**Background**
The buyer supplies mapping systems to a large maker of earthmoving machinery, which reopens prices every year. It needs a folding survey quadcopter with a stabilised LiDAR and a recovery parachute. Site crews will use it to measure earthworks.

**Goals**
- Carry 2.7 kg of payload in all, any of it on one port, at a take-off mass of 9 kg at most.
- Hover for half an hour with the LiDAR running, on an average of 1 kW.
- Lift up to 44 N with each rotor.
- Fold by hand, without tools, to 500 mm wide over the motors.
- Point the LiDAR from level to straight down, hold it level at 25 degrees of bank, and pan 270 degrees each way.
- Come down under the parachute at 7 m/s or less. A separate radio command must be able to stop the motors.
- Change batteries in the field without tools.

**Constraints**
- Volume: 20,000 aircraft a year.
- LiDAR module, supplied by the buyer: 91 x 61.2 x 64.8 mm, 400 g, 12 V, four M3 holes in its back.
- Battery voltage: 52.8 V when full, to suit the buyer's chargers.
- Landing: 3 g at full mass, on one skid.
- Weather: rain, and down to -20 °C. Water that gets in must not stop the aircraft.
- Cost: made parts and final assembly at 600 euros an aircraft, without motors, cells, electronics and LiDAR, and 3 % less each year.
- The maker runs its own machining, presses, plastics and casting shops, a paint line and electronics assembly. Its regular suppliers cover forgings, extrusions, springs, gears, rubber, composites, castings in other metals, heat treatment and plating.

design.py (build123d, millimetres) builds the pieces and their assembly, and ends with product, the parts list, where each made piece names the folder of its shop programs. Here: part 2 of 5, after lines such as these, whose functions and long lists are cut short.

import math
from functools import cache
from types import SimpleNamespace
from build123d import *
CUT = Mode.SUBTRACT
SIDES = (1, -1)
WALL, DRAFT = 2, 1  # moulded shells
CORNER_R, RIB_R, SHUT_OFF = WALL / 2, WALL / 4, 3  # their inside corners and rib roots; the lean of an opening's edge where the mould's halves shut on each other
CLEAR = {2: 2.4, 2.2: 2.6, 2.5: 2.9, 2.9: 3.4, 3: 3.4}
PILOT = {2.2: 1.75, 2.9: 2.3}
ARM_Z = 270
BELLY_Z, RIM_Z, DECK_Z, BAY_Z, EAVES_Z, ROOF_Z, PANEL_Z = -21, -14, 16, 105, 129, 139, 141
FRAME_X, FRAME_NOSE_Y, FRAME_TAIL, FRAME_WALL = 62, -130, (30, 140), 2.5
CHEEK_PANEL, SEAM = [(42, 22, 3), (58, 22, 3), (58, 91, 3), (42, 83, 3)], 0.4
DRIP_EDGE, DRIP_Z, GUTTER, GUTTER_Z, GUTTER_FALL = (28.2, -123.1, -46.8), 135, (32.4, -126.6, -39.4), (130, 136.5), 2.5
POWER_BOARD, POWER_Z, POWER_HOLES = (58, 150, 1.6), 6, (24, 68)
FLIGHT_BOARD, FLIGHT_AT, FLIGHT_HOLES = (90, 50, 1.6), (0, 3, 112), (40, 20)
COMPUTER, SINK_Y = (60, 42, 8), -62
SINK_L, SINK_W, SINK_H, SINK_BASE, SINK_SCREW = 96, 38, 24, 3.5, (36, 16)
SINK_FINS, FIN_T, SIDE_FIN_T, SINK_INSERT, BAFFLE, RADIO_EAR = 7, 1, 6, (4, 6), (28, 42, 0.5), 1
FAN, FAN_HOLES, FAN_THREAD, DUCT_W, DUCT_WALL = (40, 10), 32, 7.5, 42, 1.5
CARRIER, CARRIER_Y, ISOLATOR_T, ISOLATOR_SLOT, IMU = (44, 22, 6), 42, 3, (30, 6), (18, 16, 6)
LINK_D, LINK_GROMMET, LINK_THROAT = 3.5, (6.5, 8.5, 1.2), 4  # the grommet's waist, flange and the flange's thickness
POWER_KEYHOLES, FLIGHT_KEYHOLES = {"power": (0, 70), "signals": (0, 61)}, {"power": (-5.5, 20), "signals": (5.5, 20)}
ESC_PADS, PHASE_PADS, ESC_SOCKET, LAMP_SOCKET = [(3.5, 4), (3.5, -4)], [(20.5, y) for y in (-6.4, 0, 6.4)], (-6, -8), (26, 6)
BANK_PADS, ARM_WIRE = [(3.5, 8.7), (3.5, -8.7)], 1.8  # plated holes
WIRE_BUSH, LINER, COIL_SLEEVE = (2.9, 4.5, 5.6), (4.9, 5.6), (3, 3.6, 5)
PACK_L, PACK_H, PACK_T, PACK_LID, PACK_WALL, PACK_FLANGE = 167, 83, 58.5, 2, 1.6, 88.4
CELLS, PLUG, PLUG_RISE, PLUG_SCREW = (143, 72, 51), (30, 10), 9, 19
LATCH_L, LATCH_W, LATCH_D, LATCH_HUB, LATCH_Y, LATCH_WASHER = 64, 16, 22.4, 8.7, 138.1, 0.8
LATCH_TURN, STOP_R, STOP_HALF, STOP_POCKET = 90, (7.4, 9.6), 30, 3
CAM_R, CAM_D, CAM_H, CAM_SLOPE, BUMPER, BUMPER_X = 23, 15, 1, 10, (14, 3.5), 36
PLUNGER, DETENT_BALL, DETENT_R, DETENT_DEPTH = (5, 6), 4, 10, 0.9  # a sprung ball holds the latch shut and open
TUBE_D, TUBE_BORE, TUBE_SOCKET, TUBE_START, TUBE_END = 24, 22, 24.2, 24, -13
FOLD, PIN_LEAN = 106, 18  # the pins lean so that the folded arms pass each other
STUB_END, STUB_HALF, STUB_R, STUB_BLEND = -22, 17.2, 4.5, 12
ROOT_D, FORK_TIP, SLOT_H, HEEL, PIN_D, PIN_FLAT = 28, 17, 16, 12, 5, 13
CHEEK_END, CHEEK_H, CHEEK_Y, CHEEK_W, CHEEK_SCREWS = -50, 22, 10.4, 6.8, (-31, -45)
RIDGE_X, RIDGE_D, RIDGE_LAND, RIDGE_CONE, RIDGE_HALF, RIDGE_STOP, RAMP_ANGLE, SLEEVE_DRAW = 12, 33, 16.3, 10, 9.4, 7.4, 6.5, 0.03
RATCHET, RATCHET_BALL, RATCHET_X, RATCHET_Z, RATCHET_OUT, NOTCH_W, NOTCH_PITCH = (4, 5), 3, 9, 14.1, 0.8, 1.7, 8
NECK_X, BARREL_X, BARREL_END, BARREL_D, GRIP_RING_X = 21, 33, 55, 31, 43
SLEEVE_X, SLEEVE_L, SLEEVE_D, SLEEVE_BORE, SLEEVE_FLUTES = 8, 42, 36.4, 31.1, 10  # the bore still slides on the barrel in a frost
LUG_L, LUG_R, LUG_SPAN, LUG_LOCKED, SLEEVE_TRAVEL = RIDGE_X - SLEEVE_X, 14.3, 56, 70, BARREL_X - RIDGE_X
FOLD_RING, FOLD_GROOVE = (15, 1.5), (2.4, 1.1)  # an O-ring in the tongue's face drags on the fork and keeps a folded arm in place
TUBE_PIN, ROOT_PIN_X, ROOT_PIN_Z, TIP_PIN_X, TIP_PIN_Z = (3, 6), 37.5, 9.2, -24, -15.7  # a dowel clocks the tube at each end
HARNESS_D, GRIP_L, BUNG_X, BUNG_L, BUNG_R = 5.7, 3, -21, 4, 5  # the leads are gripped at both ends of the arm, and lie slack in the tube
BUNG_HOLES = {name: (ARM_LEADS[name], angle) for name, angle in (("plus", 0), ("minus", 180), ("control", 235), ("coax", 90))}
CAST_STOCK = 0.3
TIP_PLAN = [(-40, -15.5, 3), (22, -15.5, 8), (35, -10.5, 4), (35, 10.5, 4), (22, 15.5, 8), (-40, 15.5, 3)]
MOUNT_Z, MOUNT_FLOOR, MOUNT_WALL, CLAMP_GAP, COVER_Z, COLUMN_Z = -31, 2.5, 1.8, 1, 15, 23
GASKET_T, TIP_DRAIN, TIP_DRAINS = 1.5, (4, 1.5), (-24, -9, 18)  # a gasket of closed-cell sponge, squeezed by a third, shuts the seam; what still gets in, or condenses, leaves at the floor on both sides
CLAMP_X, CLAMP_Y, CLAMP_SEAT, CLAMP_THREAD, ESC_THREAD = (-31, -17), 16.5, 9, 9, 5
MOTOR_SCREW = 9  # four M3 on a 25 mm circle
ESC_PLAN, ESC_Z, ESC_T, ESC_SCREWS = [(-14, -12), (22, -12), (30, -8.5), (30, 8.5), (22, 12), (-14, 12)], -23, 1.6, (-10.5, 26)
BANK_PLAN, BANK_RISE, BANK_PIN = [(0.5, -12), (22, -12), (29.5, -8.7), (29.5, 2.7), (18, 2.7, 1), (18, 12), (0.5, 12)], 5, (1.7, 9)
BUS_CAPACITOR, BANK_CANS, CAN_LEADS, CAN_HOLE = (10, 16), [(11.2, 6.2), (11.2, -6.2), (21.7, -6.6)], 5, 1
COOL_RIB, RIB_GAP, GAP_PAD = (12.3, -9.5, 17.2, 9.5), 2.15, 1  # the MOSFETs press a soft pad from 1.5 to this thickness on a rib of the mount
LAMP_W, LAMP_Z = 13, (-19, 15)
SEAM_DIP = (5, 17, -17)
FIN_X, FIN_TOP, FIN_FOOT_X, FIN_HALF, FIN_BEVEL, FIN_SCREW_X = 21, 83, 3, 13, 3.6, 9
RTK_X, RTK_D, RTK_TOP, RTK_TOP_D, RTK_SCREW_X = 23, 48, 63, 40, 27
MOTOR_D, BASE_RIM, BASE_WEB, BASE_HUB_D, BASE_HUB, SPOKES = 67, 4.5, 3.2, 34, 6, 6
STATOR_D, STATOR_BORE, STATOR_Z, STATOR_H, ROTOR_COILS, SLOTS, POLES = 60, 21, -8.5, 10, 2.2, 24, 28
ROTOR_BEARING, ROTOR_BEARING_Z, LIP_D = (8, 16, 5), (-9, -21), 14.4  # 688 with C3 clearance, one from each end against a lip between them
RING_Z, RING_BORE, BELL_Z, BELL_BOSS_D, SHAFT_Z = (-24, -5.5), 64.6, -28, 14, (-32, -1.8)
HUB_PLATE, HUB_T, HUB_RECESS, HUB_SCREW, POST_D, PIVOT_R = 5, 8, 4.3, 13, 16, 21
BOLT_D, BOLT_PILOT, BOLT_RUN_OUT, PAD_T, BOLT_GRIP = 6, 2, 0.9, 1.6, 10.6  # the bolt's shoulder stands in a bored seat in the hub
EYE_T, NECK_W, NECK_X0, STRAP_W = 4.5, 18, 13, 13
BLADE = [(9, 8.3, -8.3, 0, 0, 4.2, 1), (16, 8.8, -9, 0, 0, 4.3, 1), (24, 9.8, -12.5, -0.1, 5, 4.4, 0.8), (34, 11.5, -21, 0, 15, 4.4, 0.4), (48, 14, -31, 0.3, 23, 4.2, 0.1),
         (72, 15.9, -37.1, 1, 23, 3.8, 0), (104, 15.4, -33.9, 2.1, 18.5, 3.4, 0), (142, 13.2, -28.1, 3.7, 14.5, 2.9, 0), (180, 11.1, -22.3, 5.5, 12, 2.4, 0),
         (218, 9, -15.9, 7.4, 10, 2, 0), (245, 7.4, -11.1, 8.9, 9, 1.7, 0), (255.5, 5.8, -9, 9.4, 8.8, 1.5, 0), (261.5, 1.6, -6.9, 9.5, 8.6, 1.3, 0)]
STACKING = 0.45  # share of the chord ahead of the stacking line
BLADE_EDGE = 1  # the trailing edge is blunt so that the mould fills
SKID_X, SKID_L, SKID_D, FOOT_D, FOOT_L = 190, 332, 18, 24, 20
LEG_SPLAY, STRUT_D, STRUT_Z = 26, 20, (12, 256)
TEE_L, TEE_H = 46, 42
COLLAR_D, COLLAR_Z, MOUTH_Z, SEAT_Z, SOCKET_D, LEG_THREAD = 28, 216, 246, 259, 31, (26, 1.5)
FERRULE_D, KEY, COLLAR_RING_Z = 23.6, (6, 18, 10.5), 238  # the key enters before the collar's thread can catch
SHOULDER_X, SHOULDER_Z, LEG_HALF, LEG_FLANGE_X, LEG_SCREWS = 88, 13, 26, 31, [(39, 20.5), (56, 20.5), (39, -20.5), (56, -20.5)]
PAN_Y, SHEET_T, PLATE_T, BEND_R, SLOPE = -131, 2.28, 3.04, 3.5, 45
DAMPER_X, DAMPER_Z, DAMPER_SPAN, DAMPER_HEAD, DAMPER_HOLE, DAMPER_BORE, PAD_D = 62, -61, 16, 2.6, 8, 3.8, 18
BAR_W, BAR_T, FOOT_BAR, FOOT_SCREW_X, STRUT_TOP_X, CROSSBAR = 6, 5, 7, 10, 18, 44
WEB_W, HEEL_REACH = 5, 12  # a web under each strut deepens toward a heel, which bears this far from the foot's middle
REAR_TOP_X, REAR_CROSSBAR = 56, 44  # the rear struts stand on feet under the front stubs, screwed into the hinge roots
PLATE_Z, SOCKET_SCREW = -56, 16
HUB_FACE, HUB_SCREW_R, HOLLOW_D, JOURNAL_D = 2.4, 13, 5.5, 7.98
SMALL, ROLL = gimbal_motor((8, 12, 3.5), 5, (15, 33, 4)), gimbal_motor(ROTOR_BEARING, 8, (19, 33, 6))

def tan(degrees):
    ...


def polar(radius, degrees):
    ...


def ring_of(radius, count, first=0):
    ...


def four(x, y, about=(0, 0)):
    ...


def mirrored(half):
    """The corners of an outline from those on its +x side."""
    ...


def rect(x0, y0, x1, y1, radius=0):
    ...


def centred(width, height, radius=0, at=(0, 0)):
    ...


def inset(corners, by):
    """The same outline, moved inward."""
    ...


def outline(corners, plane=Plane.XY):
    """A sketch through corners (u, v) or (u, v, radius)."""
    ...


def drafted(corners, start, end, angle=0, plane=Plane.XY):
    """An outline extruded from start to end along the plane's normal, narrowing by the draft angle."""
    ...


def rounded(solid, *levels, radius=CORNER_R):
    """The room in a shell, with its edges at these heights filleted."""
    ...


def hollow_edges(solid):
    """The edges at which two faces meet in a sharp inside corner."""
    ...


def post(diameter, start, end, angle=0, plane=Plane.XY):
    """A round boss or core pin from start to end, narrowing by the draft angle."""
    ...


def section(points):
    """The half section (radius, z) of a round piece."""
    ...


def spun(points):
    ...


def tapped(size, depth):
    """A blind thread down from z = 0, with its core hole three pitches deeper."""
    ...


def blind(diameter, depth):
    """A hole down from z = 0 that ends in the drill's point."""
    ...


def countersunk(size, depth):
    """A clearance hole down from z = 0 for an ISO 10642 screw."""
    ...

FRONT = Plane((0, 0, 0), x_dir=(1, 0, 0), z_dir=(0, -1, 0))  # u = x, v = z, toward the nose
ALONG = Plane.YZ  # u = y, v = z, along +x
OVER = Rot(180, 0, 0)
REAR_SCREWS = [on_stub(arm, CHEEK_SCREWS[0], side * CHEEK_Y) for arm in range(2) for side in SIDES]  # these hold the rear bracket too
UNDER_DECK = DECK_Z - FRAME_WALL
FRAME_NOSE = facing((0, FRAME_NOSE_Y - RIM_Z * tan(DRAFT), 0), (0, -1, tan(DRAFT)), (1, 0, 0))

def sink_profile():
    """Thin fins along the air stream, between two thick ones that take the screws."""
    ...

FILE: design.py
def make_heat_sink():
    with BuildPart() as sink:
        extrude(outline(sink_profile(), ALONG), SINK_L / 2, both=True)
        with Locations(*four(*SINK_SCREW)):
            Hole(CLEAR[3] / 2)
        with Locations(*[(x, y, SINK_H) for x, y in four(FAN_HOLES / 2, FAN_HOLES / 2)]):
            add(tapped(3, FAN_THREAD), mode=CUT)
    return sink.part


BAFFLE_X = -(FAN[0] + BAFFLE[0]) / 2 - 0.2
BAFFLE_HOLES = [(side * SINK_SCREW[1], SINK_SCREW[0] + BAFFLE_X) for side in SIDES]


def make_sink_baffle():
    """It covers the channels on one side of the fan, as the radio does on the other, so that the air runs their whole length."""
    with BuildPart() as baffle:
        extrude(outline(centred(BAFFLE[1], BAFFLE[0], 2)), BAFFLE[2])
        with Locations(*BAFFLE_HOLES):
            Hole(CLEAR[3] / 2)
    return baffle.part


SINK_Z = DECK_Z + WALL + COMPUTER[2]
DUCT_Z = SINK_Z + SINK_H + FAN[1]
DUCT_H = GUTTER_Z[1] - DUCT_Z


def gutter(wall=0):
    """The tray under all the roof's vents, whose floor falls toward the duct; with a wall, the room in it."""
    half, front, back, floor = GUTTER[0], GUTTER[1] - SINK_Y, GUTTER[2] - SINK_Y, GUTTER_Z[0] - DUCT_Z + wall
    side_view = [(front, DUCT_H), (front, floor + GUTTER_FALL), (-DUCT_W / 2 - 3, floor), (back, floor), (back, DUCT_H)]
    return drafted(inset(rect(-half, front, half, back, 5), wall), DUCT_H, floor, DRAFT) & drafted(side_view, -half, half, plane=ALONG)


def duct_room():
    shaft, tray = drafted(inset(centred(DUCT_W, DUCT_W, 3), DUCT_WALL), WALL, DUCT_H, -DRAFT), gutter(DUCT_WALL).solid()
    floor_edges = [edge for edge in tray.edges() if edge.bounding_box().max.Z < DUCT_H - 1 and edge.bounding_box().size.Z < GUTTER_FALL]
    return [rounded(shaft, WALL, radius=0.6), tray.fillet(DUCT_WALL / 2, floor_edges)]


def make_fan_duct():
    """The fan draws air from the gills through the heat sink, and blows it up this duct to the slots in the top cover."""
    with BuildPart() as duct:
        add([drafted(centred(DUCT_W, DUCT_W, 3), 0, DUCT_H, -DRAFT), gutter()])
        fillet(hollow_edges(duct.solid()), DUCT_WALL / 2)
        add([*duct_room(), post(FAN[0] - 3, 0, WALL, -DRAFT)], mode=CUT)
        with Locations(*four(FAN_HOLES / 2, FAN_HOLES / 2)):
            Hole(CLEAR[3] / 2, WALL + 1)
    return duct.part


def make_inertial_carrier():
    with BuildPart() as carrier:
        add(drafted(centred(*CARRIER[:2], 3), CARRIER[2], 0, 2))
        add(drafted(centred(CARRIER[0] - 4, CARRIER[1] - 4, 1.5), CARRIER[2], 3, 3), mode=CUT)
    return carrier.part


def make_isolator():
    with BuildPart() as pad:
        extrude(outline(centred(*CARRIER[:2], 3)), ISOLATOR_T)
        extrude(outline(centred(*ISOLATOR_SLOT, ISOLATOR_SLOT[1] / 2)), ISOLATOR_T, mode=CUT)
    return pad.part


def board(corners, thickness, holes, keyholes=()):
    """holes: the places for each diameter. The keyholes open toward +y."""
    with BuildPart() as pcb:
        with BuildSketch():
            add(outline(corners))
            for place in keyholes:
                with Locations(place):
                    Circle(LINK_GROMMET[0] / 2, mode=CUT)
                    Rectangle(LINK_THROAT, 20, align=(Align.CENTER, Align.MIN), mode=CUT)
        extrude(amount=thickness)
        for diameter, places in holes.items():
            with Locations(*places):
                Hole(diameter / 2)
    return pcb.part


def make_power_board():
    return board(centred(*POWER_BOARD[:2], 3), POWER_BOARD[2], {3.2: four(*POWER_HOLES)}, POWER_KEYHOLES.values())


def make_flight_board():
    return board(centred(*FLIGHT_BOARD[:2], 3), FLIGHT_BOARD[2], {2.7: four(*FLIGHT_HOLES)}, FLIGHT_KEYHOLES.values())


# ---------------------------------------------------------------- batteries: x runs aft, z away from the spine

def pack_shell(wall=0):
    bevel = 4 - wall / 2
    plan = inset(centred(PACK_L, PACK_H, 6), wall)
    return [drafted(plan, PACK_LID, PACK_T - wall - bevel, DRAFT),
            drafted(inset(plan, (PACK_T - wall - bevel - PACK_LID) * tan(DRAFT)), PACK_T - wall - bevel, PACK_T - wall, 40)]


def pack_room():
    walls, bevel = pack_shell(PACK_WALL)
    return rounded((walls + bevel).solid(), *[face.center().Z for face in bevel.faces().filter_by(Plane.XY)])


def pack_notch():
    return drafted(centred(8, PLUG[0] + 5.6, at=(-PACK_L / 2, 0)), PACK_LID, PLUG_RISE + PLUG[1] / 2 + 2.2, SHUT_OFF)


def make_battery_case():
    with BuildPart() as case:
        add(pack_shell())
        add(pack_room(), mode=CUT)
        add(pack_notch(), mode=CUT)
        with BuildSketch(Plane.XY.offset(PACK_T)):  # charge lamps and grip grooves
            with Locations((9 - PACK_L / 2, 0)), GridLocations(0, 6, 1, 4):
                RectangleRounded(2, 3.5, 0.5)
        extrude(amount=-PACK_WALL, mode=CUT)
        with BuildSketch(Plane.XY.offset(PACK_T)):
            with Locations((PACK_L / 2 - 18, 0)), GridLocations(4, 0, 4, 1):
                SlotOverall(50, 1.8, rotation=90)
            with Locations((9 - PACK_L / 2, -6)):  # the gauge's panel, round its touch button
                SlotOverall(40, 7, rotation=90)
            with Locations((9 - PACK_L / 2, -19)):
                Circle(2.4, mode=CUT)
        extrude(amount=-0.4, mode=CUT)
    return case.part


def make_battery_lid():
    with BuildPart() as lid:
        nose, half = -PACK_L / 2, PACK_FLANGE / 2  # the flange's nose is tapered to find the rails
        edge = [(nose, half - 0.8, 0.8), (nose + 8, half), (-nose, half, 1.5)]
        extrude(outline([*edge, *[(c[0], -c[1], *c[2:]) for c in reversed(edge)]]), PACK_LID)
        add(drafted([(nose, 0), (nose + 5, 0), (nose, 0.7)], -half, half, plane=FRONT), mode=CUT)
        with BuildSketch(Plane.XY.offset(PACK_LID)):  # the lip that locates the case for welding
            add(outline(inset(centred(PACK_L, PACK_H, 6), PACK_WALL + 0.1)))
            add(outline(inset(centred(PACK_L, PACK_H, 6), PACK_WALL + 1.4)), mode=CUT)
            with Locations((-PACK_L / 2, 0)):
                Rectangle(12, PLUG[0] + 8, mode=CUT)
        extrude(amount=1.5)
    return lid.part


def make_battery_latch():
    with BuildPart() as latch:
        add([drafted(centred(LATCH_L, LATCH_W, 5), 0, EYE_T, 2), post(LATCH_D, 0, EYE_T, 2), post(12.6, EYE_T, LATCH_HUB, 2)])
        for side in SIDES:
            add(drafted(rect(side * 15, -1.5, side * (LATCH_L / 2 - 2), 1.5, 1.2), EYE_T, EYE_T + 6, 2))
        add(post(BOLT_D + 0.1, 0, LATCH_HUB, -0.6), mode=CUT)
        with BuildSketch():  # the pocket in which the stop runs
            Circle(STOP_R[1] + 0.3)
            Circle(STOP_R[0] - 1.2, mode=CUT)
            Polygon((0, 0), *[polar(30, angle) for angle in (90 - LATCH_TURN - STOP_HALF, 45, 90 + STOP_HALF)], align=None, mode=Mode.INTERSECT)
        extrude(amount=STOP_POCKET, taper=DRAFT, mode=CUT)
        with Locations(*ring_of(CAM_R, 2)):
            add(post(CAM_D, 0, -CAM_H, 90 - CAM_SLOPE))
        seat = DETENT_DEPTH + DETENT_BALL / 2 * (math.sqrt(2) - 1)  # a right-angled groove for the ball
        with PolarLocations(DETENT_R + 1.2, 2, 270 - LATCH_TURN, LATCH_TURN, endpoint=True):
            add(drafted(centred(2 * seat + 4, 2 * seat), 0, seat - 0.4, 45), mode=CUT)
    return latch.part


# ---------------------------------------------------------------- arms

def on_x(points):
    """A round body about the x axis from its half section (x, radius)."""
    return Solid.revolve(outline(points), 360, Axis.X)


def both_ways(corners, height, angle):
    """An outline drafted up and down from the parting at z = 0."""
    return [drafted(corners, 0, side * height / 2, angle) for side in SIDES]


def fork_plane(hand):
    """The plane in which the arm folds."""
    return Plane(Rot(hand * PIN_LEAN, 0, 0))


def fork_floor(hand):
    """The floor of the fork, on which the tongue stops open and folded; its z points out of the fork."""
    return Plane(fork_plane(hand).location * Rot(0, 0, FOLD - 90) * ALONG.offset(-HEEL).location)


ROOT_WAY, WAY_DRAFT, ROOT_BACK = centred(13.4, 13, 4), 2.5, STUB_END - 3
RATCHET_FIT, RATCHET_COLLAR, RATCHET_SINK = RATCHET[0] - 0.02, 4.5, 4.6  # the ball's spring pushes its case's collar into a countersink
RATCHET_CONE = [(RATCHET_SINK / 2, ROOT_D / 2), (0, (ROOT_D - RATCHET_SINK) / 2)]


def fork_core(hand):
    """The fork as cast, with stock on its floor and cheeks, and the harness way behind it."""
    floor = fork_floor(hand).offset(0.4)
    return [drafted(centred(50, SLOT_H - 1.6), 0, 50, -0.9, floor), drafted(ROOT_WAY, 0, ROOT_BACK - 0.1, WAY_DRAFT, ALONG)]


def ridge_cone(stock=0):
    """Both ends (x, radius) of the cone that runs from a ridge's land to the tip of the fork."""
    r = RIDGE_D / 2 + stock
    return [(RIDGE_X + (r - RIDGE_LAND) / tan(RIDGE_CONE), RIDGE_LAND), (FORK_TIP, r - (FORK_TIP - RIDGE_X) * tan(RIDGE_CONE))]


def ramp_x(y):
    """The back of the upper ridge; the locked sleeve's lug meets it with its leading edge."""
    return RIDGE_X + (y - polar(RIDGE_LAND, LUG_LOCKED + LUG_SPAN / 2)[0]) * tan(RAMP_ANGLE)


def root_casting(hand, stock=CAST_STOCK):
    """The hinge root before its fork is milled and its holes are drilled, with this stock on its ridges."""
    with BuildPart() as root:
        add(post(ROOT_D, STUB_END + 0.3, FORK_TIP, plane=ALONG))
        add(both_ways(rect(ROOT_BACK, -ROOT_D / 2 - 0.3, STUB_END + 0.6, ROOT_D / 2 + 0.3), 2 * UNDER_DECK - 0.2, 1.5))
        for side in SIDES:
            add(both_ways(centred(STUB_END - CHEEK_END, CHEEK_W, 2, ((STUB_END + CHEEK_END) / 2 - 1, side * CHEEK_Y)), CHEEK_H, 2))
        # bayonet: a conical ridge on each prong, with a ramp and a stop behind it
        plan = [(ramp_x(-RIDGE_HALF), -RIDGE_HALF), (30, -RIDGE_HALF), (30, RIDGE_HALF), (ramp_x(RIDGE_HALF), RIDGE_HALF)]
        ridge = on_x([(SLEEVE_X, 0), (SLEEVE_X, RIDGE_LAND), *ridge_cone(stock), (FORK_TIP, 0)]) & drafted(plan, 0, 20)
        stop = post(2 * RIDGE_LAND, SLEEVE_X, RIDGE_X, plane=ALONG) & drafted(rect(0, -RIDGE_HALF, 30, -RIDGE_STOP), 0, 20)
        with Locations(Location(), OVER):
            add([ridge, stop])
        with Locations(fork_plane(hand).location, fork_plane(hand).location * OVER):
            add(post(11, PIN_FLAT, PIN_FLAT + 3, -20), mode=CUT)
        add(fork_core(hand), mode=CUT)
    return root.part

def hinge_root(hand):
    with BuildPart() as root:
        add(root_casting(hand, 0))
        extrude(outline(centred(60, SLOT_H), fork_floor(hand)), 50, mode=CUT)
        add(post(PIN_D, -20, 20, plane=fork_plane(hand)), mode=CUT)
        with Locations((RATCHET_X, 0)):
            add([post(RATCHET_FIT, ROOT_D, 0), spun([(0, ROOT_D / 2), *RATCHET_CONE])], mode=CUT)
        with Locations(*[(x, side * CHEEK_Y) for x in CHEEK_SCREWS for side in SIDES]):
            add(post(3, -CHEEK_H / 2, CHEEK_H / 2), mode=CUT)
    return root.part


def make_harness_grommet():
    """It is slit, so that it goes round the harness after the plugs have passed; pushed into the root's way, it grips the leads. Its z runs along the arm."""
    mouth, length = inset(ROOT_WAY, -ROOT_BACK * tan(WAY_DRAFT)), 10.2
    with BuildPart() as grommet:
        add([drafted(mouth, 0, length, -WAY_DRAFT), drafted(inset(mouth, -0.9), 0, -1.5, 3), post(9.4, length, -ROOT_BACK - HEEL, 2)])
        add([post(HARNESS_D, -1.5, GRIP_L), post(HARNESS_D, GRIP_L, -ROOT_BACK - HEEL, -6), drafted(rect(-0.6, 0, 0.6, 10), -1.5, -ROOT_BACK - HEEL)], mode=CUT)
    return grommet.part


def make_tube_bung():
    """It shuts the tube's outer end and grips each lead in a slit hole of its own; its z runs along the arm."""
    with BuildPart() as bung:
        add(spun([(0, 0), (TUBE_BORE / 2 - 0.6, 0), (TUBE_BORE / 2 + 0.25, BUNG_L), (0, BUNG_L)]))
        with BuildSketch():
            for diameter, angle in BUNG_HOLES.values():
                with PolarLocations(BUNG_R, 1, angle):
                    Circle(diameter / 2)
                    Rectangle(TUBE_BORE, 0.6, align=(Align.MIN, Align.CENTER))
        extrude(amount=BUNG_L, mode=CUT)
    return bung.part


def make_hinge_root_left():
    return hinge_root(-1)


def make_hinge_root_right():
    return hinge_root(1)


TONGUE_H, TONGUE_WAY, TONGUE_MOUTH, TONGUE_DRAFT = SLOT_H - 0.1, (17, 8), 9, 1.7
GRIP_GROOVE = (2.2, BARREL_D - 2.5)  # for an O-ring 28.5 x 1.5


def tongue_plan():
    """Round on the side that swings past the fork's floor, with a square heel on the other."""
    floor = Vector(*polar(HEEL, FOLD + 90))
    heel = floor + Vector(*polar((HEEL + floor.Y) / math.cos(math.radians(FOLD - 90)), FOLD + 180))
    return [(NECK_X + 1, -HEEL), (NECK_X + 1, HEEL), (-HEEL * tan(FOLD / 2), HEEL, HEEL + 1), (heel.X, heel.Y)]


def tongue_way():
    """The harness way, open on the side to which the arm folds."""
    side = TONGUE_WAY[1] / 2 + (TUBE_START + 0.5 - TONGUE_MOUTH) * tan(TONGUE_DRAFT)
    return [drafted(plan, start, -HEEL - 6, -TONGUE_DRAFT, ALONG) for plan, start in ((centred(*TONGUE_WAY, 2), TUBE_START + 0.5), (rect(0, -side, 20, side), TONGUE_MOUTH))]


def tongue_casting():
    """The hinge tongue before it is faced and bored."""
    with BuildPart() as tongue:
        add([half & post(ROOT_D, -20, 30, plane=ALONG) for half in both_ways(tongue_plan(), TONGUE_H + 2 * CAST_STOCK, 2)])
        width, floor = GRIP_GROOVE
        add(on_x([(NECK_X, 0), (NECK_X + 0.3, ROOT_D / 2), (BARREL_X, ROOT_D / 2), (BARREL_X + 0.15, BARREL_D / 2), (GRIP_RING_X - width / 2 - 0.1, BARREL_D / 2),
                  (GRIP_RING_X - width / 2, floor / 2), (GRIP_RING_X + width / 2, floor / 2), (GRIP_RING_X + width / 2 + 0.1, BARREL_D / 2),
                  (BARREL_END - 1.5, BARREL_D / 2), (BARREL_END, BARREL_D / 2 - 1.5), (BARREL_END, 0)]))
        add(tongue_way(), mode=CUT)
    return tongue.part


FACED_X, FOLD_RING_R = NECK_X + 0.3, sum(FOLD_RING) / 2
PIN_FIT = TUBE_PIN[0] - 0.02


def make_hinge_tongue():
    with BuildPart() as tongue:
        add(tongue_casting())
        add(post(TUBE_SOCKET, TUBE_START, BARREL_END, plane=ALONG), mode=CUT)
        Hole(PIN_D / 2)
        add([drafted(rect(-30, -20, FACED_X, 20), side * TONGUE_H / 2, side * ROOT_D) for side in SIDES], mode=CUT)
        width, depth = FOLD_GROOVE
        add(spun(rect(FOLD_RING_R - width / 2, TONGUE_H / 2 - depth, FOLD_RING_R + width / 2, TONGUE_H / 2)), mode=CUT)
        with Locations((ROOT_PIN_X, 0)):
            add(post(PIN_FIT, 0, BARREL_D), mode=CUT)
    return tongue.part


def make_tongue_liner():
    """Its flange lies on the floor of the tube socket, at z = 0, and its lip hooks over the edge round which the harness bends."""
    neck, mouth, lip = centred(*TONGUE_WAY, 2), TONGUE_MOUTH - TUBE_START, 1.5
    with BuildPart() as liner:
        add([drafted(neck, 0, mouth - lip, -TONGUE_DRAFT), drafted(inset(neck, -0.9), 0, 1.2, 3)])
        add(drafted(centred(2.6, 5, 0.5, (TONGUE_WAY[0] / 2, 0)), mouth, mouth - lip, 3))
        add(drafted(inset(neck, 0.9), 1.2, mouth - lip, -TONGUE_DRAFT), mode=CUT)
    return liner.part


def shoulder_bolt(diameter, grip, thread):
    """Half section of a headed bolt: a shoulder under z = 0, ending in M4."""
    r, head = diameter / 2, round(diameter / 2 + 1.9, 1)
    return [(0, 2.4), (head - 0.5, 2.4), (head, 1.9), (head, 0), (r, 0), (r, -grip), (2, -grip), (2, 0.4 - grip - thread), (1.6, -grip - thread), (0, -grip - thread)]


BOLT_SHANK = BOLT_GRIP + BOLT_PILOT
HINGE_PIN, BLADE_BOLT, BOLT_SOCKET = shoulder_bolt(PIN_D - 0.05, 2 * PIN_FLAT - 1.5, 7.5), shoulder_bolt(BOLT_D - 0.03, BOLT_SHANK, 6), (3, 1.8)


def headed(profile):
    with BuildPart() as bolt:
        revolve(section(profile), Axis.Z)
        with BuildSketch(Plane.XY.offset(profile[0][1])):
            RegularPolygon(BOLT_SOCKET[0] / 2, 6, major_radius=False)
        extrude(amount=-BOLT_SOCKET[1], mode=CUT)
    return bolt.part


def make_hinge_pin():
    return headed(HINGE_PIN)


def make_blade_bolt():
    return headed(BLADE_BOLT)


SLEEVE_MOUTH, SEAT_R = RIDGE_D + 0.3, RIDGE_D / 2 - SLEEVE_DRAW
SLEEVE_RELIEF = 0.9
NOTCH_R = math.sqrt(LUG_R ** 2 - NOTCH_W ** 2 / 4)
RATCHET_SEAT = NOTCH_R - math.sqrt(RATCHET_BALL ** 2 - NOTCH_W ** 2) / 2  # the middle of the ball in a notch
SLEEVE_INSIDE = [(SLEEVE_BORE / 2, SLEEVE_L), (SLEEVE_BORE / 2, LUG_L + (SEAT_R - SLEEVE_BORE / 2) / tan(RIDGE_CONE)),
                 (SEAT_R - SLEEVE_RELIEF * tan(RIDGE_CONE), LUG_L + SLEEVE_RELIEF), (SEAT_R, LUG_L + SLEEVE_RELIEF), (SEAT_R, LUG_L)]


def sleeve_blank():
    """The lock sleeve's outside; its z runs outward along the arm."""
    r = SLEEVE_D / 2
    with BuildPart() as sleeve:
        revolve(section([(0, 0), (r, 0), (r + 0.4, 1), (r, SLEEVE_L - 3), (r - 0.8, SLEEVE_L), (0, SLEEVE_L)]), Axis.Z)
        with PolarLocations(r + 4.1, SLEEVE_FLUTES):
            add(post(8.6, 9, SLEEVE_L + 1, -0.7), mode=CUT)
        lugs = [polar(30, side * LUG_SPAN / 2) for side in SIDES]
        with BuildSketch():
            Circle(SLEEVE_MOUTH / 2)
            with PolarLocations(0, 2):
                Polygon((0, 0), *lugs[::-1], align=None, mode=CUT)
            Circle(LUG_R)
            with Locations(Location(), Rot(0, 0, 180)), PolarLocations(NOTCH_R, round(LUG_SPAN / NOTCH_PITCH) + 1, -LUG_SPAN / 2, LUG_SPAN, endpoint=True):
                RegularPolygon(NOTCH_W / 2, 4)
        extrude(amount=LUG_L, mode=CUT)
    return sleeve.part


def make_lock_sleeve():
    with BuildPart() as sleeve:
        add(sleeve_blank())
        revolve(section([(0, SLEEVE_L), *SLEEVE_INSIDE, (0, LUG_L)]), Axis.Z, mode=CUT)
    return sleeve.part


CLAMP_SCREWS = [(x, side * CLAMP_Y) for x in CLAMP_X for side in SIDES]
TIP_END, TIP_START, TIP_PIN_DEPTH = TIP_PLAN[2][0], TIP_PLAN[0][0], 4.5


def mount_tub(wall=0):
    """The motor mount's outside; with a wall, the room in it."""
    floor = MOUNT_Z + (MOUNT_FLOOR if wall else 0)
    side_view = [(TIP_START - 1, 1), (TIP_START - 1, -15 + wall), (TIP_START + 13 + wall / 2, floor), (TIP_END + 1, floor), (TIP_END + 1, 1)]
    return drafted(inset(TIP_PLAN, wall), 0, floor, 2) & drafted(side_view, -30, 30, plane=FRONT)


def tube_seat():
    return post(TUBE_D, TIP_START - 1, TUBE_END, plane=ALONG)


def lamp_notch(end):
    return drafted(centred(14, LAMP_W + 0.9, at=(TIP_END, 0)), 0, end, DRAFT)


def floor_holes():
    """For the phase wires and the motor's screws."""
    return [post(d, MOUNT_Z, MOUNT_Z + MOUNT_FLOOR, -3).moved(Pos(*place)) for d, places in ((WIRE_BUSH[1] + 0.05, PHASE_PADS), (CLEAR[3], four(MOTOR_SCREW, MOTOR_SCREW))) for place in places]


def tip_drains():
    """Notches through the foot of the wall, cored from below."""
    (width, height), wall = TIP_DRAIN, TIP_PLAN[-1][1] + MOUNT_Z * tan(2) - MOUNT_WALL
    return [drafted(rect(x - width / 2, side * (wall - 0.8), x + width / 2, side * 20, 0.6), MOUNT_Z, MOUNT_Z + MOUNT_FLOOR + height, 3) for x in TIP_DRAINS for side in SIDES]


def mount_casting():
    """The motor mount before it is drilled."""
    floor = MOUNT_Z + MOUNT_FLOOR
    with BuildPart() as mount:
        add(mount_tub())
        start, end, foot = SEAM_DIP
        add(drafted(inset(TIP_PLAN, -SEAM), 0, foot - 1, 2) & drafted([(start, 0), (TIP_END + 1, 0), (TIP_END + 1, foot), (end, foot, 4)], -30, 30, plane=FRONT))
        add(mount_tub(MOUNT_WALL), mode=CUT)
        for x in CLAMP_X:  # saddles for the tube
            add(drafted(centred(3, 40, at=(x, 0)), 0, MOUNT_Z, -2) & mount_tub(MOUNT_WALL / 2))
        with Locations(*CLAMP_SCREWS):
            add(spun([(0, 0), (3.4, 0), (3.05, -13), (1.5, -15), (0, -15)]))
        with Locations(*[(x, 0) for x in ESC_SCREWS]):
            add(post(5.2, floor, ESC_Z, 3))
        add(drafted(rect(*COOL_RIB, 1), ESC_Z - RIB_GAP, floor, -3))
        with Locations((TIP_PIN_X, 0)):
            add(post(5.6, 1 - TUBE_D / 2, floor, -2))
        add([tube_seat(), lamp_notch(LAMP_Z[0])], mode=CUT)
        add([*floor_holes(), *tip_drains()], mode=CUT)
    return mount.part


def make_motor_mount():
    with BuildPart() as mount:
        add(mount_casting())
        with Locations(*CLAMP_SCREWS):
            add(tapped(3, CLAMP_THREAD), mode=CUT)
        with Locations(*[(x, 0, ESC_Z) for x in ESC_SCREWS]):
            add(tapped(2, ESC_THREAD), mode=CUT)
        with Locations((TIP_PIN_X, 0, -TUBE_D / 2)):
            add(blind(PIN_FIT, TIP_PIN_DEPTH), mode=CUT)
    return mount.part


def gasket_plan():
    """It follows one side of the rim from the tube to the lamp, and is turned over for the other."""
    with BuildSketch() as plan:
        add(outline(TIP_PLAN))
        add(outline(inset(TIP_PLAN, MOUNT_WALL)), mode=CUT)
        with Locations(*CLAMP_SCREWS):
            Circle(3.4)
            Circle(1.6, mode=CUT)
        add(outline([(TIP_START, TUBE_D / 2), (0, TUBE_D / 2), (0, LAMP_W / 2 + 0.1), (TIP_END, LAMP_W / 2 + 0.1), (TIP_END, 30), (TIP_START, 30)]), mode=Mode.INTERSECT)
    return plan.face()


def make_tip_gasket():
    with BuildPart() as gasket:
        extrude(gasket_plan(), GASKET_T, (0, 0, 1))
    return gasket.part


def cover_hood(wall=0):
    """The tip cover's outside; with a wall, the room in it."""
    low, high = COVER_Z - wall, COLUMN_Z - wall
    side_view = [(TIP_START - 1, 0), (TIP_END + 1, 0), (TIP_END + 1, high), (FIN_FOOT_X - 1 + wall / 2, high, 2), (-9 + wall / 2, low, 3), (TIP_START - 1, low)]
    plan = [(x, y, max(radius, 2.6)) for x, y, radius in inset(TIP_PLAN, wall)]
    hood = (drafted(plan, CLAMP_GAP, COLUMN_Z + 1, 4) & drafted(side_view, -30, 30, plane=FRONT)).solid()
    if wall:
        hood = hood.fillet(CORNER_R, [edge for edge in hood.edges() if edge.bounding_box().min.Z > low - 1])
    for side in SIDES:  # shoulders over the tube
        hood -= drafted([(side * (8.5 - wall / 2), low + 0.5), (side * (17 - wall / 2), low - 8), (side * 20, 30)], TIP_START - 1, -10 + wall, plane=ALONG)
    return hood


TOP_SCREWS, AERIAL_HOLE_X = (FIN_SCREW_X, RTK_SCREW_X), 18
TIP_SPRUE_Y, TIP_RELIEF = 7, (5, 0.6)  # a recess in the satellite antenna's base takes the scar of the cover's sprue


def make_tip_cover():
    with BuildPart() as cover:
        add(cover_hood())
        add(cover_hood(WALL), mode=CUT)
        for x in CLAMP_X:
            add(drafted(centred(2.4, 40, at=(x, 0)), CLAMP_GAP, COVER_Z, -DRAFT) & cover_hood(WALL / 2))
        with Locations(*CLAMP_SCREWS):
            add(post(7, CLAMP_GAP, CLAMP_SEAT, DRAFT))
            add([post(6.2, CLAMP_SEAT, COLUMN_Z, -2), post(CLEAR[3], CLAMP_SEAT, 0, 0.5)], mode=CUT)
        add([tube_seat(), lamp_notch(LAMP_Z[1])], mode=CUT)
        with BuildSketch(Plane.XY.offset(COLUMN_Z)):
            with Locations(*[(x, 0) for x in TOP_SCREWS]):
                Circle(CLEAR[2.2] / 2)
            with Locations((AERIAL_HOLE_X, 0)):
                Circle(3)
        extrude(amount=-WALL, mode=CUT)
    return cover.part


LAMP_H = LAMP_Z[1] - LAMP_Z[0] - 0.3
LAMP_PLACE = Pos(TIP_END - 3.6, 0, LAMP_Z[0] + LAMP_H / 2) * ALONG.location


def make_lamp_lens():
    with BuildPart() as lens:
        add([drafted(centred(LAMP_W + 0.1, LAMP_H, 1), 0, 3.6, 0.5), drafted(centred(LAMP_W, LAMP_H - 0.1, 3.5), 3.6, 6.4, 35)])
        add(rounded(drafted(centred(LAMP_W - 3.6, LAMP_H - 4, 2), 0, 4.4, 5), 4.4, radius=0.9), mode=CUT)
    return lens.part


def fin_body(wall=0):
    """The radio fin, lofted from its flared foot; with a wall, the room in it."""
    rows = [(COLUMN_Z, FIN_FOOT_X, FIN_X + 11.5, FIN_HALF), (COLUMN_Z + 18, FIN_X - 9.5, FIN_X + 10, 11.6), (FIN_TOP - wall, FIN_X - 6.5, FIN_X + 7, 8.6)]
    plans = [[(x0, -half, 5), (x1 - FIN_BEVEL, -half, 2.6), (x1, FIN_BEVEL - half, 2.6), (x1, half - FIN_BEVEL, 2.6), (x1 - FIN_BEVEL, half, 2.6), (x0, half, 5)] for _, x0, x1, half in rows]
    return Solid.make_loft([outline(inset(plan, wall), Plane.XY.offset(row[0])).outer_wire() for plan, row in zip(plans, rows)], ruled=True)


def make_antenna_fin():
    with BuildPart() as fin:
        add(fin_body())
        fillet(fin.edges().group_by(Axis.Z)[-1], 2)
        add(fin_body(1.6), mode=CUT)
        add([post(4.6, COLUMN_Z, FIN_TOP, -0.5, Plane((x, 0, 0))) & fin_body(0.8) for x in TOP_SCREWS])
        with Locations(*[(x, 0) for x in TOP_SCREWS]):
            add(post(PILOT[2.2], COLUMN_Z, COLUMN_Z + 6), mode=CUT)
    return fin.part


RTK_BASE_H = 7


def make_rtk_base():
    r = RTK_D / 2
    with BuildPart() as base:
        revolve(section([(0, 0), (r - 1.5, 0), (r, 2), (r - 1.9, 2), (r - 2.1, 4.5), (r - 3.5, 4.5), (r - 3.7, 2), (0, 2)]), Axis.Z)
        with Locations(*[(x - RTK_X, 0) for x in TOP_SCREWS]):
            add(post(5.2, 2, RTK_BASE_H, DRAFT))
            add(post(PILOT[2.2], 0, RTK_BASE_H), mode=CUT)
        with Locations((AERIAL_HOLE_X - RTK_X, 0)):
            Hole(3)
        with Locations((AERIAL_HOLE_X - RTK_X, TIP_SPRUE_Y)):
            add(post(TIP_RELIEF[0], 0, TIP_RELIEF[1], 30), mode=CUT)
        with Locations(*ring_of(11, 2, 90)):
            add(post(4, 2, RTK_BASE_H, DRAFT))
    return base.part


def make_rtk_cap():
    r, top, height = RTK_D / 2, RTK_TOP_D / 2, RTK_TOP - COLUMN_Z
    with BuildPart() as cap:
        revolve(section([(r - 1.8, 2), (r, 2), (r - 0.2, 6), (r - 0.9, 7), (top, height, 2.5), (0, height), (0, height - 1.6), (top - 1.5, height - 1.6, 1), (r - 2.05, 5)]), Axis.Z)
    return cap.part


def make_speed_controller():
    return board(ESC_PLAN, ESC_T, {2.2: [(x, 0) for x in ESC_SCREWS], ARM_WIRE: ESC_PADS + PHASE_PADS})


BANK_Z = ESC_Z + ESC_T + BANK_RISE
CAN_PADS = [[(x + side * CAN_LEADS / 2, y) for side in (-1, 1)] for x, y in BANK_CANS]


def make_capacitor_board():
    return board(BANK_PLAN, ESC_T, {2.2: [(ESC_SCREWS[1], 0)], ARM_WIRE: ESC_PADS + BANK_PADS, CAN_HOLE: sum(CAN_PADS, [])})


# ---------------------------------------------------------------- rotor motors and propellers

def spoke_window(inner, outer, half_web):
    """One of the openings between the spokes, about the x axis."""
    with BuildSketch() as window:
        Circle(outer)
        Circle(inner, mode=CUT)
        corner = half_web / math.sin(math.pi / SPOKES)
        Polygon((corner, 0), *[Vector(corner, 0) + Vector(*polar(60, side * 180 / SPOKES)) for side in (-1, 1)], align=None, mode=Mode.INTERSECT)
        fillet(window.vertices(), 1.5)
    return window.face()


def vents(inner, outer, half_web, start, end):
    """The openings between the spokes, narrowing from start to end."""
    face = spoke_window(inner, outer, half_web).moved(Pos(0, 0, start))
    solid = Solid.extrude(face, (0, 0, end - start))
    return solid.draft([f for f in solid.faces() if abs(f.normal_at().Z) < 0.5], Plane((0, 0, start), z_dir=(0, 0, end - start)), 4)


TUBE_TIP, BEARING_STOP = ROTOR_BEARING_Z[1], ROTOR_BEARING_Z[0] + ROTOR_BEARING[2]
ROTOR_SEAT = (ROTOR_BEARING[1] - 0.012) / 2  # N7
BASE_DISC = [(ROTOR_SEAT + 0.6, 0), (MOTOR_D / 2, 0), (MOTOR_D / 2 - 0.25, -BASE_RIM), (MOTOR_D / 2 - 2.5, -BASE_RIM), (MOTOR_D / 2 - 3, -BASE_WEB),
             (BASE_HUB_D / 2 + 0.5, -BASE_WEB), (BASE_HUB_D / 2 - 0.5, -BASE_HUB), (STATOR_BORE / 2 + 1.8, -BASE_HUB), (STATOR_BORE / 2 + 1.6, STATOR_Z)]
BASE_SEAT = [(STATOR_BORE / 2 - 0.02, STATOR_Z), (STATOR_BORE / 2 - 0.02, TUBE_TIP + 0.5), (STATOR_BORE / 2 - 0.52, TUBE_TIP)]
LIP_Z = TUBE_TIP + ROTOR_BEARING[2], ROTOR_BEARING_Z[0]  # the thrust bears on its lower face, and the rotor hangs on its upper one
LOWER_SEAT = [(ROTOR_SEAT + 0.3, TUBE_TIP), (ROTOR_SEAT, TUBE_TIP + 0.3), (ROTOR_SEAT, LIP_Z[0]), (LIP_D / 2, LIP_Z[0])]
LIP_WAIST = (LIP_D / 2 - 0.25, sum(LIP_Z) / 2)  # its bore stays as cast, drafted both ways
UPPER_SEAT = [(LIP_D / 2, LIP_Z[1]), (ROTOR_SEAT, LIP_Z[1]), (ROTOR_SEAT, BEARING_STOP), (ROTOR_SEAT + 0.35, BEARING_STOP + 0.35)]


def motor_base(profile):
    with BuildPart() as base:
        revolve(section(profile), Axis.Z)
        with PolarLocations(0, SPOKES):
            add(vents(BASE_HUB_D / 2 + 1, MOTOR_D / 2 - 3.4, 3, 0, -BASE_WEB), mode=CUT)
    return base.part


def make_motor_base():
    with BuildPart() as base:
        add(motor_base([*BASE_DISC, *BASE_SEAT, *LOWER_SEAT, LIP_WAIST, *UPPER_SEAT]))
        with Locations(*four(MOTOR_SCREW, MOTOR_SCREW)):
            add(tapped(3, BASE_HUB + 1), mode=CUT)
    return base.part


SPIGOT_Z, BELL_FLOOR = RING_Z[0] + 2, BELL_Z + 2.6
BELL_UNDER = [(MOTOR_D / 2, RING_Z[0]), (MOTOR_D / 2 - 0.2, BELL_Z + 1), (MOTOR_D / 2 - 1.2, BELL_Z), (BELL_BOSS_D / 2, BELL_Z), (BELL_BOSS_D / 2 - 0.15, SHAFT_Z[0])]
BELL_WEB = [(6.5, SPIGOT_Z), (16, SPIGOT_Z), (17, BELL_FLOOR), (MOTOR_D / 2 - 4, BELL_FLOOR), (MOTOR_D / 2 - 3.5, SPIGOT_Z)]
BELL_SPIGOT = [(RING_BORE / 2 - 0.42, SPIGOT_Z), (RING_BORE / 2 - 0.02, SPIGOT_Z - 0.4), (RING_BORE / 2 - 0.02, RING_Z[0])]
BELL_BORE = [(ROTOR_BEARING[0] / 2, SHAFT_Z[0]), (ROTOR_BEARING[0] / 2, TUBE_TIP), (5.2, TUBE_TIP), (5.3, SPIGOT_Z)]


def motor_bell(profile):
    with BuildPart() as bell:
        revolve(section(profile), Axis.Z)
        with PolarLocations(0, SPOKES):
            add(vents(18, MOTOR_D / 2 - 4.6, 2.4, BELL_Z, BELL_FLOOR), mode=CUT)
    return bell.part


def make_motor_bell():
    with BuildPart() as bell:
        add(motor_bell(BELL_UNDER + BELL_BORE + BELL_WEB + BELL_SPIGOT))
        with Locations(*ring_of(HUB_SCREW, 2, 90)):
            Hole(1.5)
    return bell.part


CLIP_GROOVE = (0.9, 7.6)  # snap ring SW 8
# The outer rings are pressed into the base. The inner rings slip onto the journal, so that no force passes the balls, and are bonded under a preload of 20 N.
SHAFT_R, PRESS_R = JOURNAL_D / 2, (ROTOR_BEARING[0] + 0.036) / 2  # in the bearings; pressed into the bell
SHAFT = [(SHAFT_R - 0.4, SHAFT_Z[1]), (SHAFT_R, SHAFT_Z[1] - 0.4), (SHAFT_R, TUBE_TIP - 0.3), (PRESS_R, TUBE_TIP - 0.6), (PRESS_R, SHAFT_Z[0])]


def clip_groove(z):
    return spun(rect(CLIP_GROOVE[1] / 2, z, SHAFT_R + 1, z + CLIP_GROOVE[0]))


def make_motor_shaft():
    with BuildPart() as shaft:
        revolve(section([(0, SHAFT_Z[1]), *SHAFT, (0, SHAFT_Z[0])]), Axis.Z)
        add(clip_groove(BEARING_STOP), mode=CUT)
    return shaft.part


def spacer_sizes(bearing, places):
    """Bore, outside and length of the ring between two bearings' outer rings."""
    return bearing[1] - 1.8, bearing[1] - 0.15, abs(places[1] - places[0]) - bearing[2]


GIMBAL_SPACER, ROLL_SPACER = (spacer_sizes(motor.bearing, motor.places) for motor in (SMALL, ROLL))


def ring(bore, outside, length):
    with BuildPart() as piece:
        with BuildSketch():
            Circle(outside / 2)
            Circle(bore / 2, mode=CUT)
        extrude(amount=length)
    return piece.part


HUB_THREAD_Z = BOLT_PILOT + BOLT_RUN_OUT - HUB_T


def hub_casting():
    """The propeller hub before it is drilled; z = 0 lies against the bell."""
    with BuildPart() as hub:
        add([drafted(centred(2 * PIVOT_R + 15, 15, 7.5), 0, -HUB_PLATE, 3), post(2 * HUB_SCREW + 10, 0, -HUB_PLATE, 3)])
        end = -HUB_T - PAD_T - EYE_T - 0.5
        add(post(POST_D + 0.4, -HUB_PLATE, end, 1.7))
        add([post(BELL_BOSS_D + 0.15, 0, -HUB_RECESS, 2), post(POST_D - 5, end, -HUB_RECESS, 4)], mode=CUT)
        with Locations(*ring_of(PIVOT_R, 2)):  # bosses for the bolts, cored as far as the run-out of their threads
            add(post(13, -HUB_PLATE, -HUB_T, 3))
            add(post(4.55, -HUB_T, HUB_THREAD_Z, 5), mode=CUT)
    return hub.part


def make_propeller_hub():
    with BuildPart() as hub:
        add(hub_casting())
        with Locations(*ring_of(PIVOT_R, 2)):
            Hole(2)
            add(post(BOLT_D, -HUB_T, BOLT_PILOT - HUB_T), mode=CUT)
        with Locations(*[Pos(x, y, -HUB_PLATE) * OVER for x, y in ring_of(HUB_SCREW, 2, 90)]):
            add(countersunk(3, HUB_PLATE), mode=CUT)
    return hub.part


def make_hub_strap():
    """It ties the heads of the two blade bolts together, so that the blades' pull finds each in double shear."""
    with BuildPart() as strap:
        with BuildSketch():
            SlotCenterToCenter(2 * PIVOT_R, STRAP_W)
            with Locations(*ring_of(PIVOT_R, 2)):
                Circle(BOLT_D / 2, mode=CUT)
        extrude(amount=SHEET_T)
    return strap.part


def chord_line(station):
    """Leading and trailing edge (y, z) of a station, on a blade that turns clockwise from above."""
    _, lead, trail, height, angle, _, _ = station
    drop = (lead - trail) * tan(angle)
    return Vector(-lead, height + STACKING * drop), Vector(-trail, height - (1 - STACKING) * drop)


def aerofoil(station):
    """A cambered section; with fullness it becomes the neck's rounded bar."""
    span, thickness, full = station[0], *station[5:]
    lead, trail = chord_line(station)
    bulge = [(1, 0, 0.55), (0.8, 0.45, 0.95), (0.55, 0.85, 1), (0.3, 1, 1), (0.12, 0.8, 0.9), (0.03, 0.35, 0.45)]
    upper = 0.75 - 0.25 * full

    def skin(share):
        return [lead + (trail - lead) * u + Vector(0, math.copysign(BLADE_EDGE / 2, share) + share * (thickness - BLADE_EDGE) * (foil + full * (bar - foil))) for u, foil, bar in bulge]

    points = [Vector(span, p.X, p.Y) for p in [*skin(upper), lead, *skin(upper - 1)[::-1]]]
    steps = [-1, -0.8, -0.57, -0.34, -0.16, -0.055, 0, 0.055, 0.16, 0.34, 0.57, 0.8, 1]
    return Face(Wire([Edge.make_spline(points, parameters=steps), Edge.make_line(points[-1], points[0])]))


def make_blade_clockwise():
    half, fade = NECK_W / 2, NECK_X0 + 9
    with BuildPart() as piece:
        with BuildPart():  # the eye runs out into the neck as a wedge, without a step
            add(both_ways(mirrored([(half, -half, half), (half, NECK_X0 + 1), (half - 2.5, fade)]), EYE_T, DRAFT), rotation=(0, 0, -90))
            wedge = [(-NECK_W, EYE_T / 2), (NECK_X0 - 2, EYE_T / 2), (fade + 1, EYE_T / 2 - 1.5)]
            add(drafted([*wedge, *[(x, -z) for x, z in reversed(wedge)]], -NECK_W, NECK_W, plane=FRONT), mode=Mode.INTERSECT)
        loft([aerofoil(station) for station in BLADE])
        Hole(BOLT_D / 2 + 0.05)
    return piece.part


def make_blade_anticlockwise():
    with BuildPart() as piece:
        mirror(make_blade_clockwise(), Plane.XZ)
    return piece.part


# ---------------------------------------------------------------- legs

LEG = Pos(SKID_X, 0, FOOT_D / 2 - ARM_Z) * Rot(0, -LEG_SPLAY, 0)
LEG_TOP = Plane(LEG.inverse() * Pos(0, 0, RIM_Z))  # the frame's rim, seen from the leg
LEG_FLANGE_T, LEG_THREAD_END = 6.5, SEAT_Z - 2.5


def socket_pocket():
    return post(SOCKET_D - 7, SEAT_Z + 6, SEAT_Z + 30, -3)


def socket_casting():
    """The leg socket before it is bored and tapped."""
    corners = rect(LEG_FLANGE_X + 1, -LEG_HALF, FRAME_X + 1, LEG_HALF, 4)
    with BuildPart() as socket:
        add(post(SOCKET_D, MOUTH_Z, MOUTH_Z + 45, -1.5))
        under = [(x + LEG_FLANGE_T * tan(LEG_SPLAY), y, r) for x, y, r in inset(corners, 0.4)]
        loft([outline(corners, LEG_TOP), outline(under, LEG_TOP.offset(-LEG_FLANGE_T))], ruled=True)
        split(bisect_by=LEG_TOP, keep=Keep.BOTTOM)
        add(post(LEG_THREAD[0] - 2.2, MOUTH_Z, SEAT_Z - 0.4, 2.5), mode=CUT)
        add(drafted(centred(KEY[0] + 0.5, KEY[1] + 0.5, 1), SEAT_Z - 0.5, SEAT_Z + 6, 1.5), mode=CUT)
        add(socket_pocket(), mode=CUT)
    return socket.part


def make_leg_socket():
    size, pitch = LEG_THREAD
    with BuildPart() as socket:
        add(socket_casting())
        add([post(size, MOUTH_Z, LEG_THREAD_END), post(size - pitch, MOUTH_Z, SEAT_Z)], mode=CUT)
        with Locations(*[LEG_TOP.location * Pos(*place) for place in LEG_SCREWS]):
            add(post(3, 0, -LEG_FLANGE_T - 0.1), mode=CUT)
    return socket.part


COLLAR_BORE = STRUT_D + 0.1
COLLAR = [(LEG_THREAD[0] / 2 - 1.2, STRUT_Z[1]), (LEG_THREAD[0] / 2, STRUT_Z[1] - 1.2), (LEG_THREAD[0] / 2, MOUTH_Z - 0.5), (COLLAR_D / 2 - 0.5, MOUTH_Z - 0.5),
          (COLLAR_D / 2, MOUTH_Z - 1), (COLLAR_D / 2, COLLAR_Z)]
COLLAR_RELIEF = (3, LEG_THREAD[0] - 2.2)

COLLAR_GROOVE = (2.15, STRUT_D + 2.5)  # for an O-ring 20 x 1.5, whose drag keeps the collar from working loose


def make_leg_collar():
    with BuildPart() as collar:
        revolve(section([(COLLAR_BORE / 2, STRUT_Z[1]), *COLLAR, (COLLAR_BORE / 2, COLLAR_Z)]), Axis.Z)
        revolve(section(rect(COLLAR_RELIEF[1] / 2, MOUTH_Z - 0.5, COLLAR_D, MOUTH_Z - 0.5 + COLLAR_RELIEF[0])), Axis.Z, mode=CUT)
        add(post(COLLAR_GROOVE[1], COLLAR_RING_Z - COLLAR_GROOVE[0] / 2, COLLAR_RING_Z + COLLAR_GROOVE[0] / 2), mode=CUT)
    return collar.part


def make_leg_ferrule():
    top, r = STRUT_Z[1], STRUT_D / 2 - 1.05
    with BuildPart() as ferrule:
        revolve(section([(0, SEAT_Z), (FERRULE_D / 2 - 0.1, SEAT_Z), (FERRULE_D / 2, top), (r, top), (r - 0.2, top - 21), (r - 0.7, top - 22),
                         (r - 2.2, top - 22), (r - 2.6, top + 0.5), (0, top + 0.5)]), Axis.Z)
        add(drafted(centred(*KEY[:2], 1), SEAT_Z, SEAT_Z + KEY[2], 1.5))
        add(drafted(centred(2.4, 12, 0.8), top + 0.5, SEAT_Z + KEY[2] - 2, 1.5), mode=CUT)
    return ferrule.part


def make_skid_tee():
    with BuildPart() as tee:
        add([post(SKID_D + 5, 0, side * TEE_L / 2, DRAFT, FRONT) for side in SIDES])
        add(post(STRUT_D + 2.6, 0, 10, -7.5))
        add(post(STRUT_D + 2.6 + 20 * tan(7.5), 10, TEE_H, 0.5))
        add([post(SKID_D + 0.05, 0, side * TEE_L / 2, -0.55, FRONT) for side in SIDES], mode=CUT)
        add(post(STRUT_D + 0.05, STRUT_Z[0], TEE_H, -0.55), mode=CUT)
        add(post(STRUT_D - 3, STRUT_Z[0], 0, 2), mode=CUT)
    return tee.part


FOOT_END = 3


def make_foot_cap():
    r, bore = FOOT_D / 2, SKID_D / 2 - 0.25
    with BuildPart() as cap:
        revolve(section([(0, 0), (r, 0, 2.5), (r, FOOT_L - 6), (r - 1.5, FOOT_L), (bore, FOOT_L), (bore, FOOT_END), (0, FOOT_END)]), Axis.Z)
    return cap.part


# ---------------------------------------------------------------- gimbal mount

def strip(a, b, width):
    """The outline of a straight bar from a to b."""
    a, b = Vector(*a), Vector(*b)
    across = Vector((a - b).Y, (b - a).X).normalized() * width / 2
    return [tuple(p)[:2] for p in (a - across, b - across, b + across, a + across)]


SINE = math.sin(math.radians(SLOPE))
FOOT_CENTRE = FRAME_NOSE * Pos(0, 0, FOOT_BAR / 2)
FRONT_BRACKET = Pos(FOOT_CENTRE.position) * Rot(SLOPE, 0, 0)  # its -y runs down the slope
FRONT_REACH = (FOOT_CENTRE.position.Z - DAMPER_Z) / SINE
FOOT_IN_BRACKET = FRONT_BRACKET.inverse() * FOOT_CENTRE


def struts(top_x, reach, crossbar, foot, heel):
    """Two struts down to their dampers' pads, with their webs and the crossbar. heel: the corners (y, z) of the webs' deep end, from the foot's place."""
    x = top_x + (DAMPER_X - top_x) * crossbar / reach
    corners = [tuple((foot * Pos(0, y, z)).position)[1:] for y, z in heel]
    web = drafted([(0, 0), *corners, (PAD_D - reach, 0.3 - BAR_T / 2), (PAD_D - reach, 0)], -DAMPER_X - BAR_W, DAMPER_X + BAR_W, plane=ALONG)
    with BuildPart() as frame:
        for side in SIDES:
            top, pad = Vector(side * top_x, -1), Vector(side * DAMPER_X, -reach)
            back = (top - pad).normalized()
            end = pad + back * (PAD_D / 2 - 1.6)
            add([*both_ways(strip(top, end, BAR_W), BAR_T, 20), drafted(strip(top + back * HEEL_REACH, end, WEB_W), 0, -HEEL_REACH, 3) & web])
            with Locations(pad):
                add([post(PAD_D, 0, way * PLATE_T / 2, 8) for way in SIDES])
                add([post(DAMPER_HOLE, 0, way * PLATE_T / 2, -5) for way in SIDES], mode=CUT)
        add(both_ways(strip((-x, -crossbar), (x, -crossbar), BAR_W - 0.5), BAR_T - 0.6, 20))
    return frame.part


def bracket_casting():
    """The front bracket before it is drilled."""
    with BuildPart() as bracket:
        add(struts(STRUT_TOP_X, FRONT_REACH, CROSSBAR, FOOT_IN_BRACKET, [(-2, -FOOT_BAR / 2), (-HEEL_REACH, -FOOT_BAR / 2)]))
        foot = drafted(centred(FOOT_BAR, FOOT_BAR, 0.8), -30, 30, plane=Plane(FOOT_IN_BRACKET * ALONG.location))
        add([foot & half for half in both_ways(centred(2 * STRUT_TOP_X + 9, 20), 12, 10)])
    return bracket.part


def make_front_bracket():
    with BuildPart() as bracket:
        add(bracket_casting())
        with Locations(*[FOOT_IN_BRACKET * Pos(side * FOOT_SCREW_X, 0) for side in SIDES]):
            add(post(CLEAR[3], -FOOT_BAR / 2, FOOT_BAR / 2), mode=CUT)
    return bracket.part


def bent_down(start):
    """The underside of a flange that a bend, beginning at y = start, turns down by SLOPE."""
    return Pos(0, start, -BEND_R) * Rot(-SLOPE, 0, 0) * Pos(0, 0, BEND_R)


def bend(x0, x1, start):
    return Solid.revolve(outline(rect(x0, 0, x1, PLATE_T), Plane.XZ.offset(-start)), -SLOPE, Axis((0, start, -BEND_R), (1, 0, 0)))


def finger(x0, x1, length):
    """A flange from the bend's inner edge x0 to its outer one x1, tapering to a damper's pad at this distance."""
    side = math.copysign(1, x0)
    pad = Vector(side * DAMPER_X, length)
    with BuildSketch() as flange:
        add(outline([(x0, 0), (x1, 0), (x1, 3.5, 5), (pad.X + side * 2.5, length - 4), (pad.X - side * 2.5, length + 4), (x0, 5.5, 5)]))
        with Locations(pad):
            Circle(PAD_D / 2)
            Circle(DAMPER_HOLE / 2, mode=CUT)
    return flange.face()


def to_pad(underside, pad):
    """Where a bend must begin, and how long its flange must be, to put the middle of a pad at (y, z)."""
    middle = (bent_down(0) * Pos(0, 0, PLATE_T / 2)).position
    length = (underside + middle.Z - pad[1]) / SINE
    return pad[0] - length * SINE - middle.Y, length


UPPER_PAD = (PAN_Y - (FRONT_BRACKET * Pos(0, -FRONT_REACH)).position.Y, DAMPER_Z)
LOWER_PAD = tuple(v - DAMPER_SPAN * SINE for v in UPPER_PAD)
PLATE_BEND, PLATE_LENGTH = to_pad(PLATE_Z, LOWER_PAD)
PLATE_FINGER = (29, 44)
REAR_FOOT_Z = RIM_Z - WALL - FOOT_BAR / 2
REAR_REACH = (REAR_FOOT_Z - DAMPER_Z) / SINE
REAR_FOOT = Pos(0, PAN_Y + UPPER_PAD[0] - REAR_REACH * SINE, REAR_FOOT_Z)
REAR_BRACKET = REAR_FOOT * Rot(0, 0, 180) * Rot(SLOPE, 0, 0)  # its -y runs down the slope
BODY_IN_REAR, REAR_GATE_Y = REAR_BRACKET.inverse(), -REAR_REACH - PAD_D / 2 - 0.2


def rear_casting():
    """The rear bracket before it is drilled. Its feet narrow toward the nose, and so leave the die."""
    (x0, y0), (x1, y1), back = *REAR_SCREWS[:2], REAR_FOOT.position.Y + FOOT_BAR / 2
    sole = [(x1 - 4.8, back), (x0 + 4, back), (x0 + 3.7, y0 - 2, 2), (x1 + 2.2, y1 - 3.6, 2), (x1 - 3.5, y1 - 3.6, 2)]
    with BuildPart() as bracket:
        add(struts(REAR_TOP_X, REAR_REACH, REAR_CROSSBAR, BODY_IN_REAR * REAR_FOOT, [(-HEEL_REACH, -FOOT_BAR / 2)]))
        for side in SIDES:
            add(drafted([(side * c[0], *c[1:]) for c in sole], REAR_FOOT_Z - FOOT_BAR / 2, REAR_FOOT_Z + FOOT_BAR / 2).moved(BODY_IN_REAR))
            add(both_ways(centred(4.5, 3, at=(side * DAMPER_X, REAR_GATE_Y + 1.5)), PLATE_T - 0.6, 3))  # a land where the gate is sheared off
    return bracket.part


def make_rear_bracket():
    with BuildPart() as bracket:
        add(rear_casting())
        with Locations(*[BODY_IN_REAR * Pos(x, y, REAR_FOOT_Z) for x, y in REAR_SCREWS]):
            add(post(CLEAR[3], -FOOT_BAR / 2, FOOT_BAR / 2), mode=CUT)
    return bracket.part


PORT_SCREWS = ring_of(SOCKET_SCREW, 4, 45)


def damper_plate_base():
    x0, x1 = PLATE_FINGER
    quarter = [(24, 7, 8), (x1, PLATE_BEND - 7, 6), (x1, PLATE_BEND), (x0, PLATE_BEND), (x0, PLATE_BEND - 4, 5), (10, 23, 8)]
    with BuildSketch() as base:
        add(outline(mirrored([*[(c[0], -c[1], *c[2:]) for c in reversed(quarter)], *quarter])))
        Circle(7, mode=CUT)
        with Locations(*PORT_SCREWS):
            Circle(CLEAR[3] / 2, mode=CUT)
    return base.face()
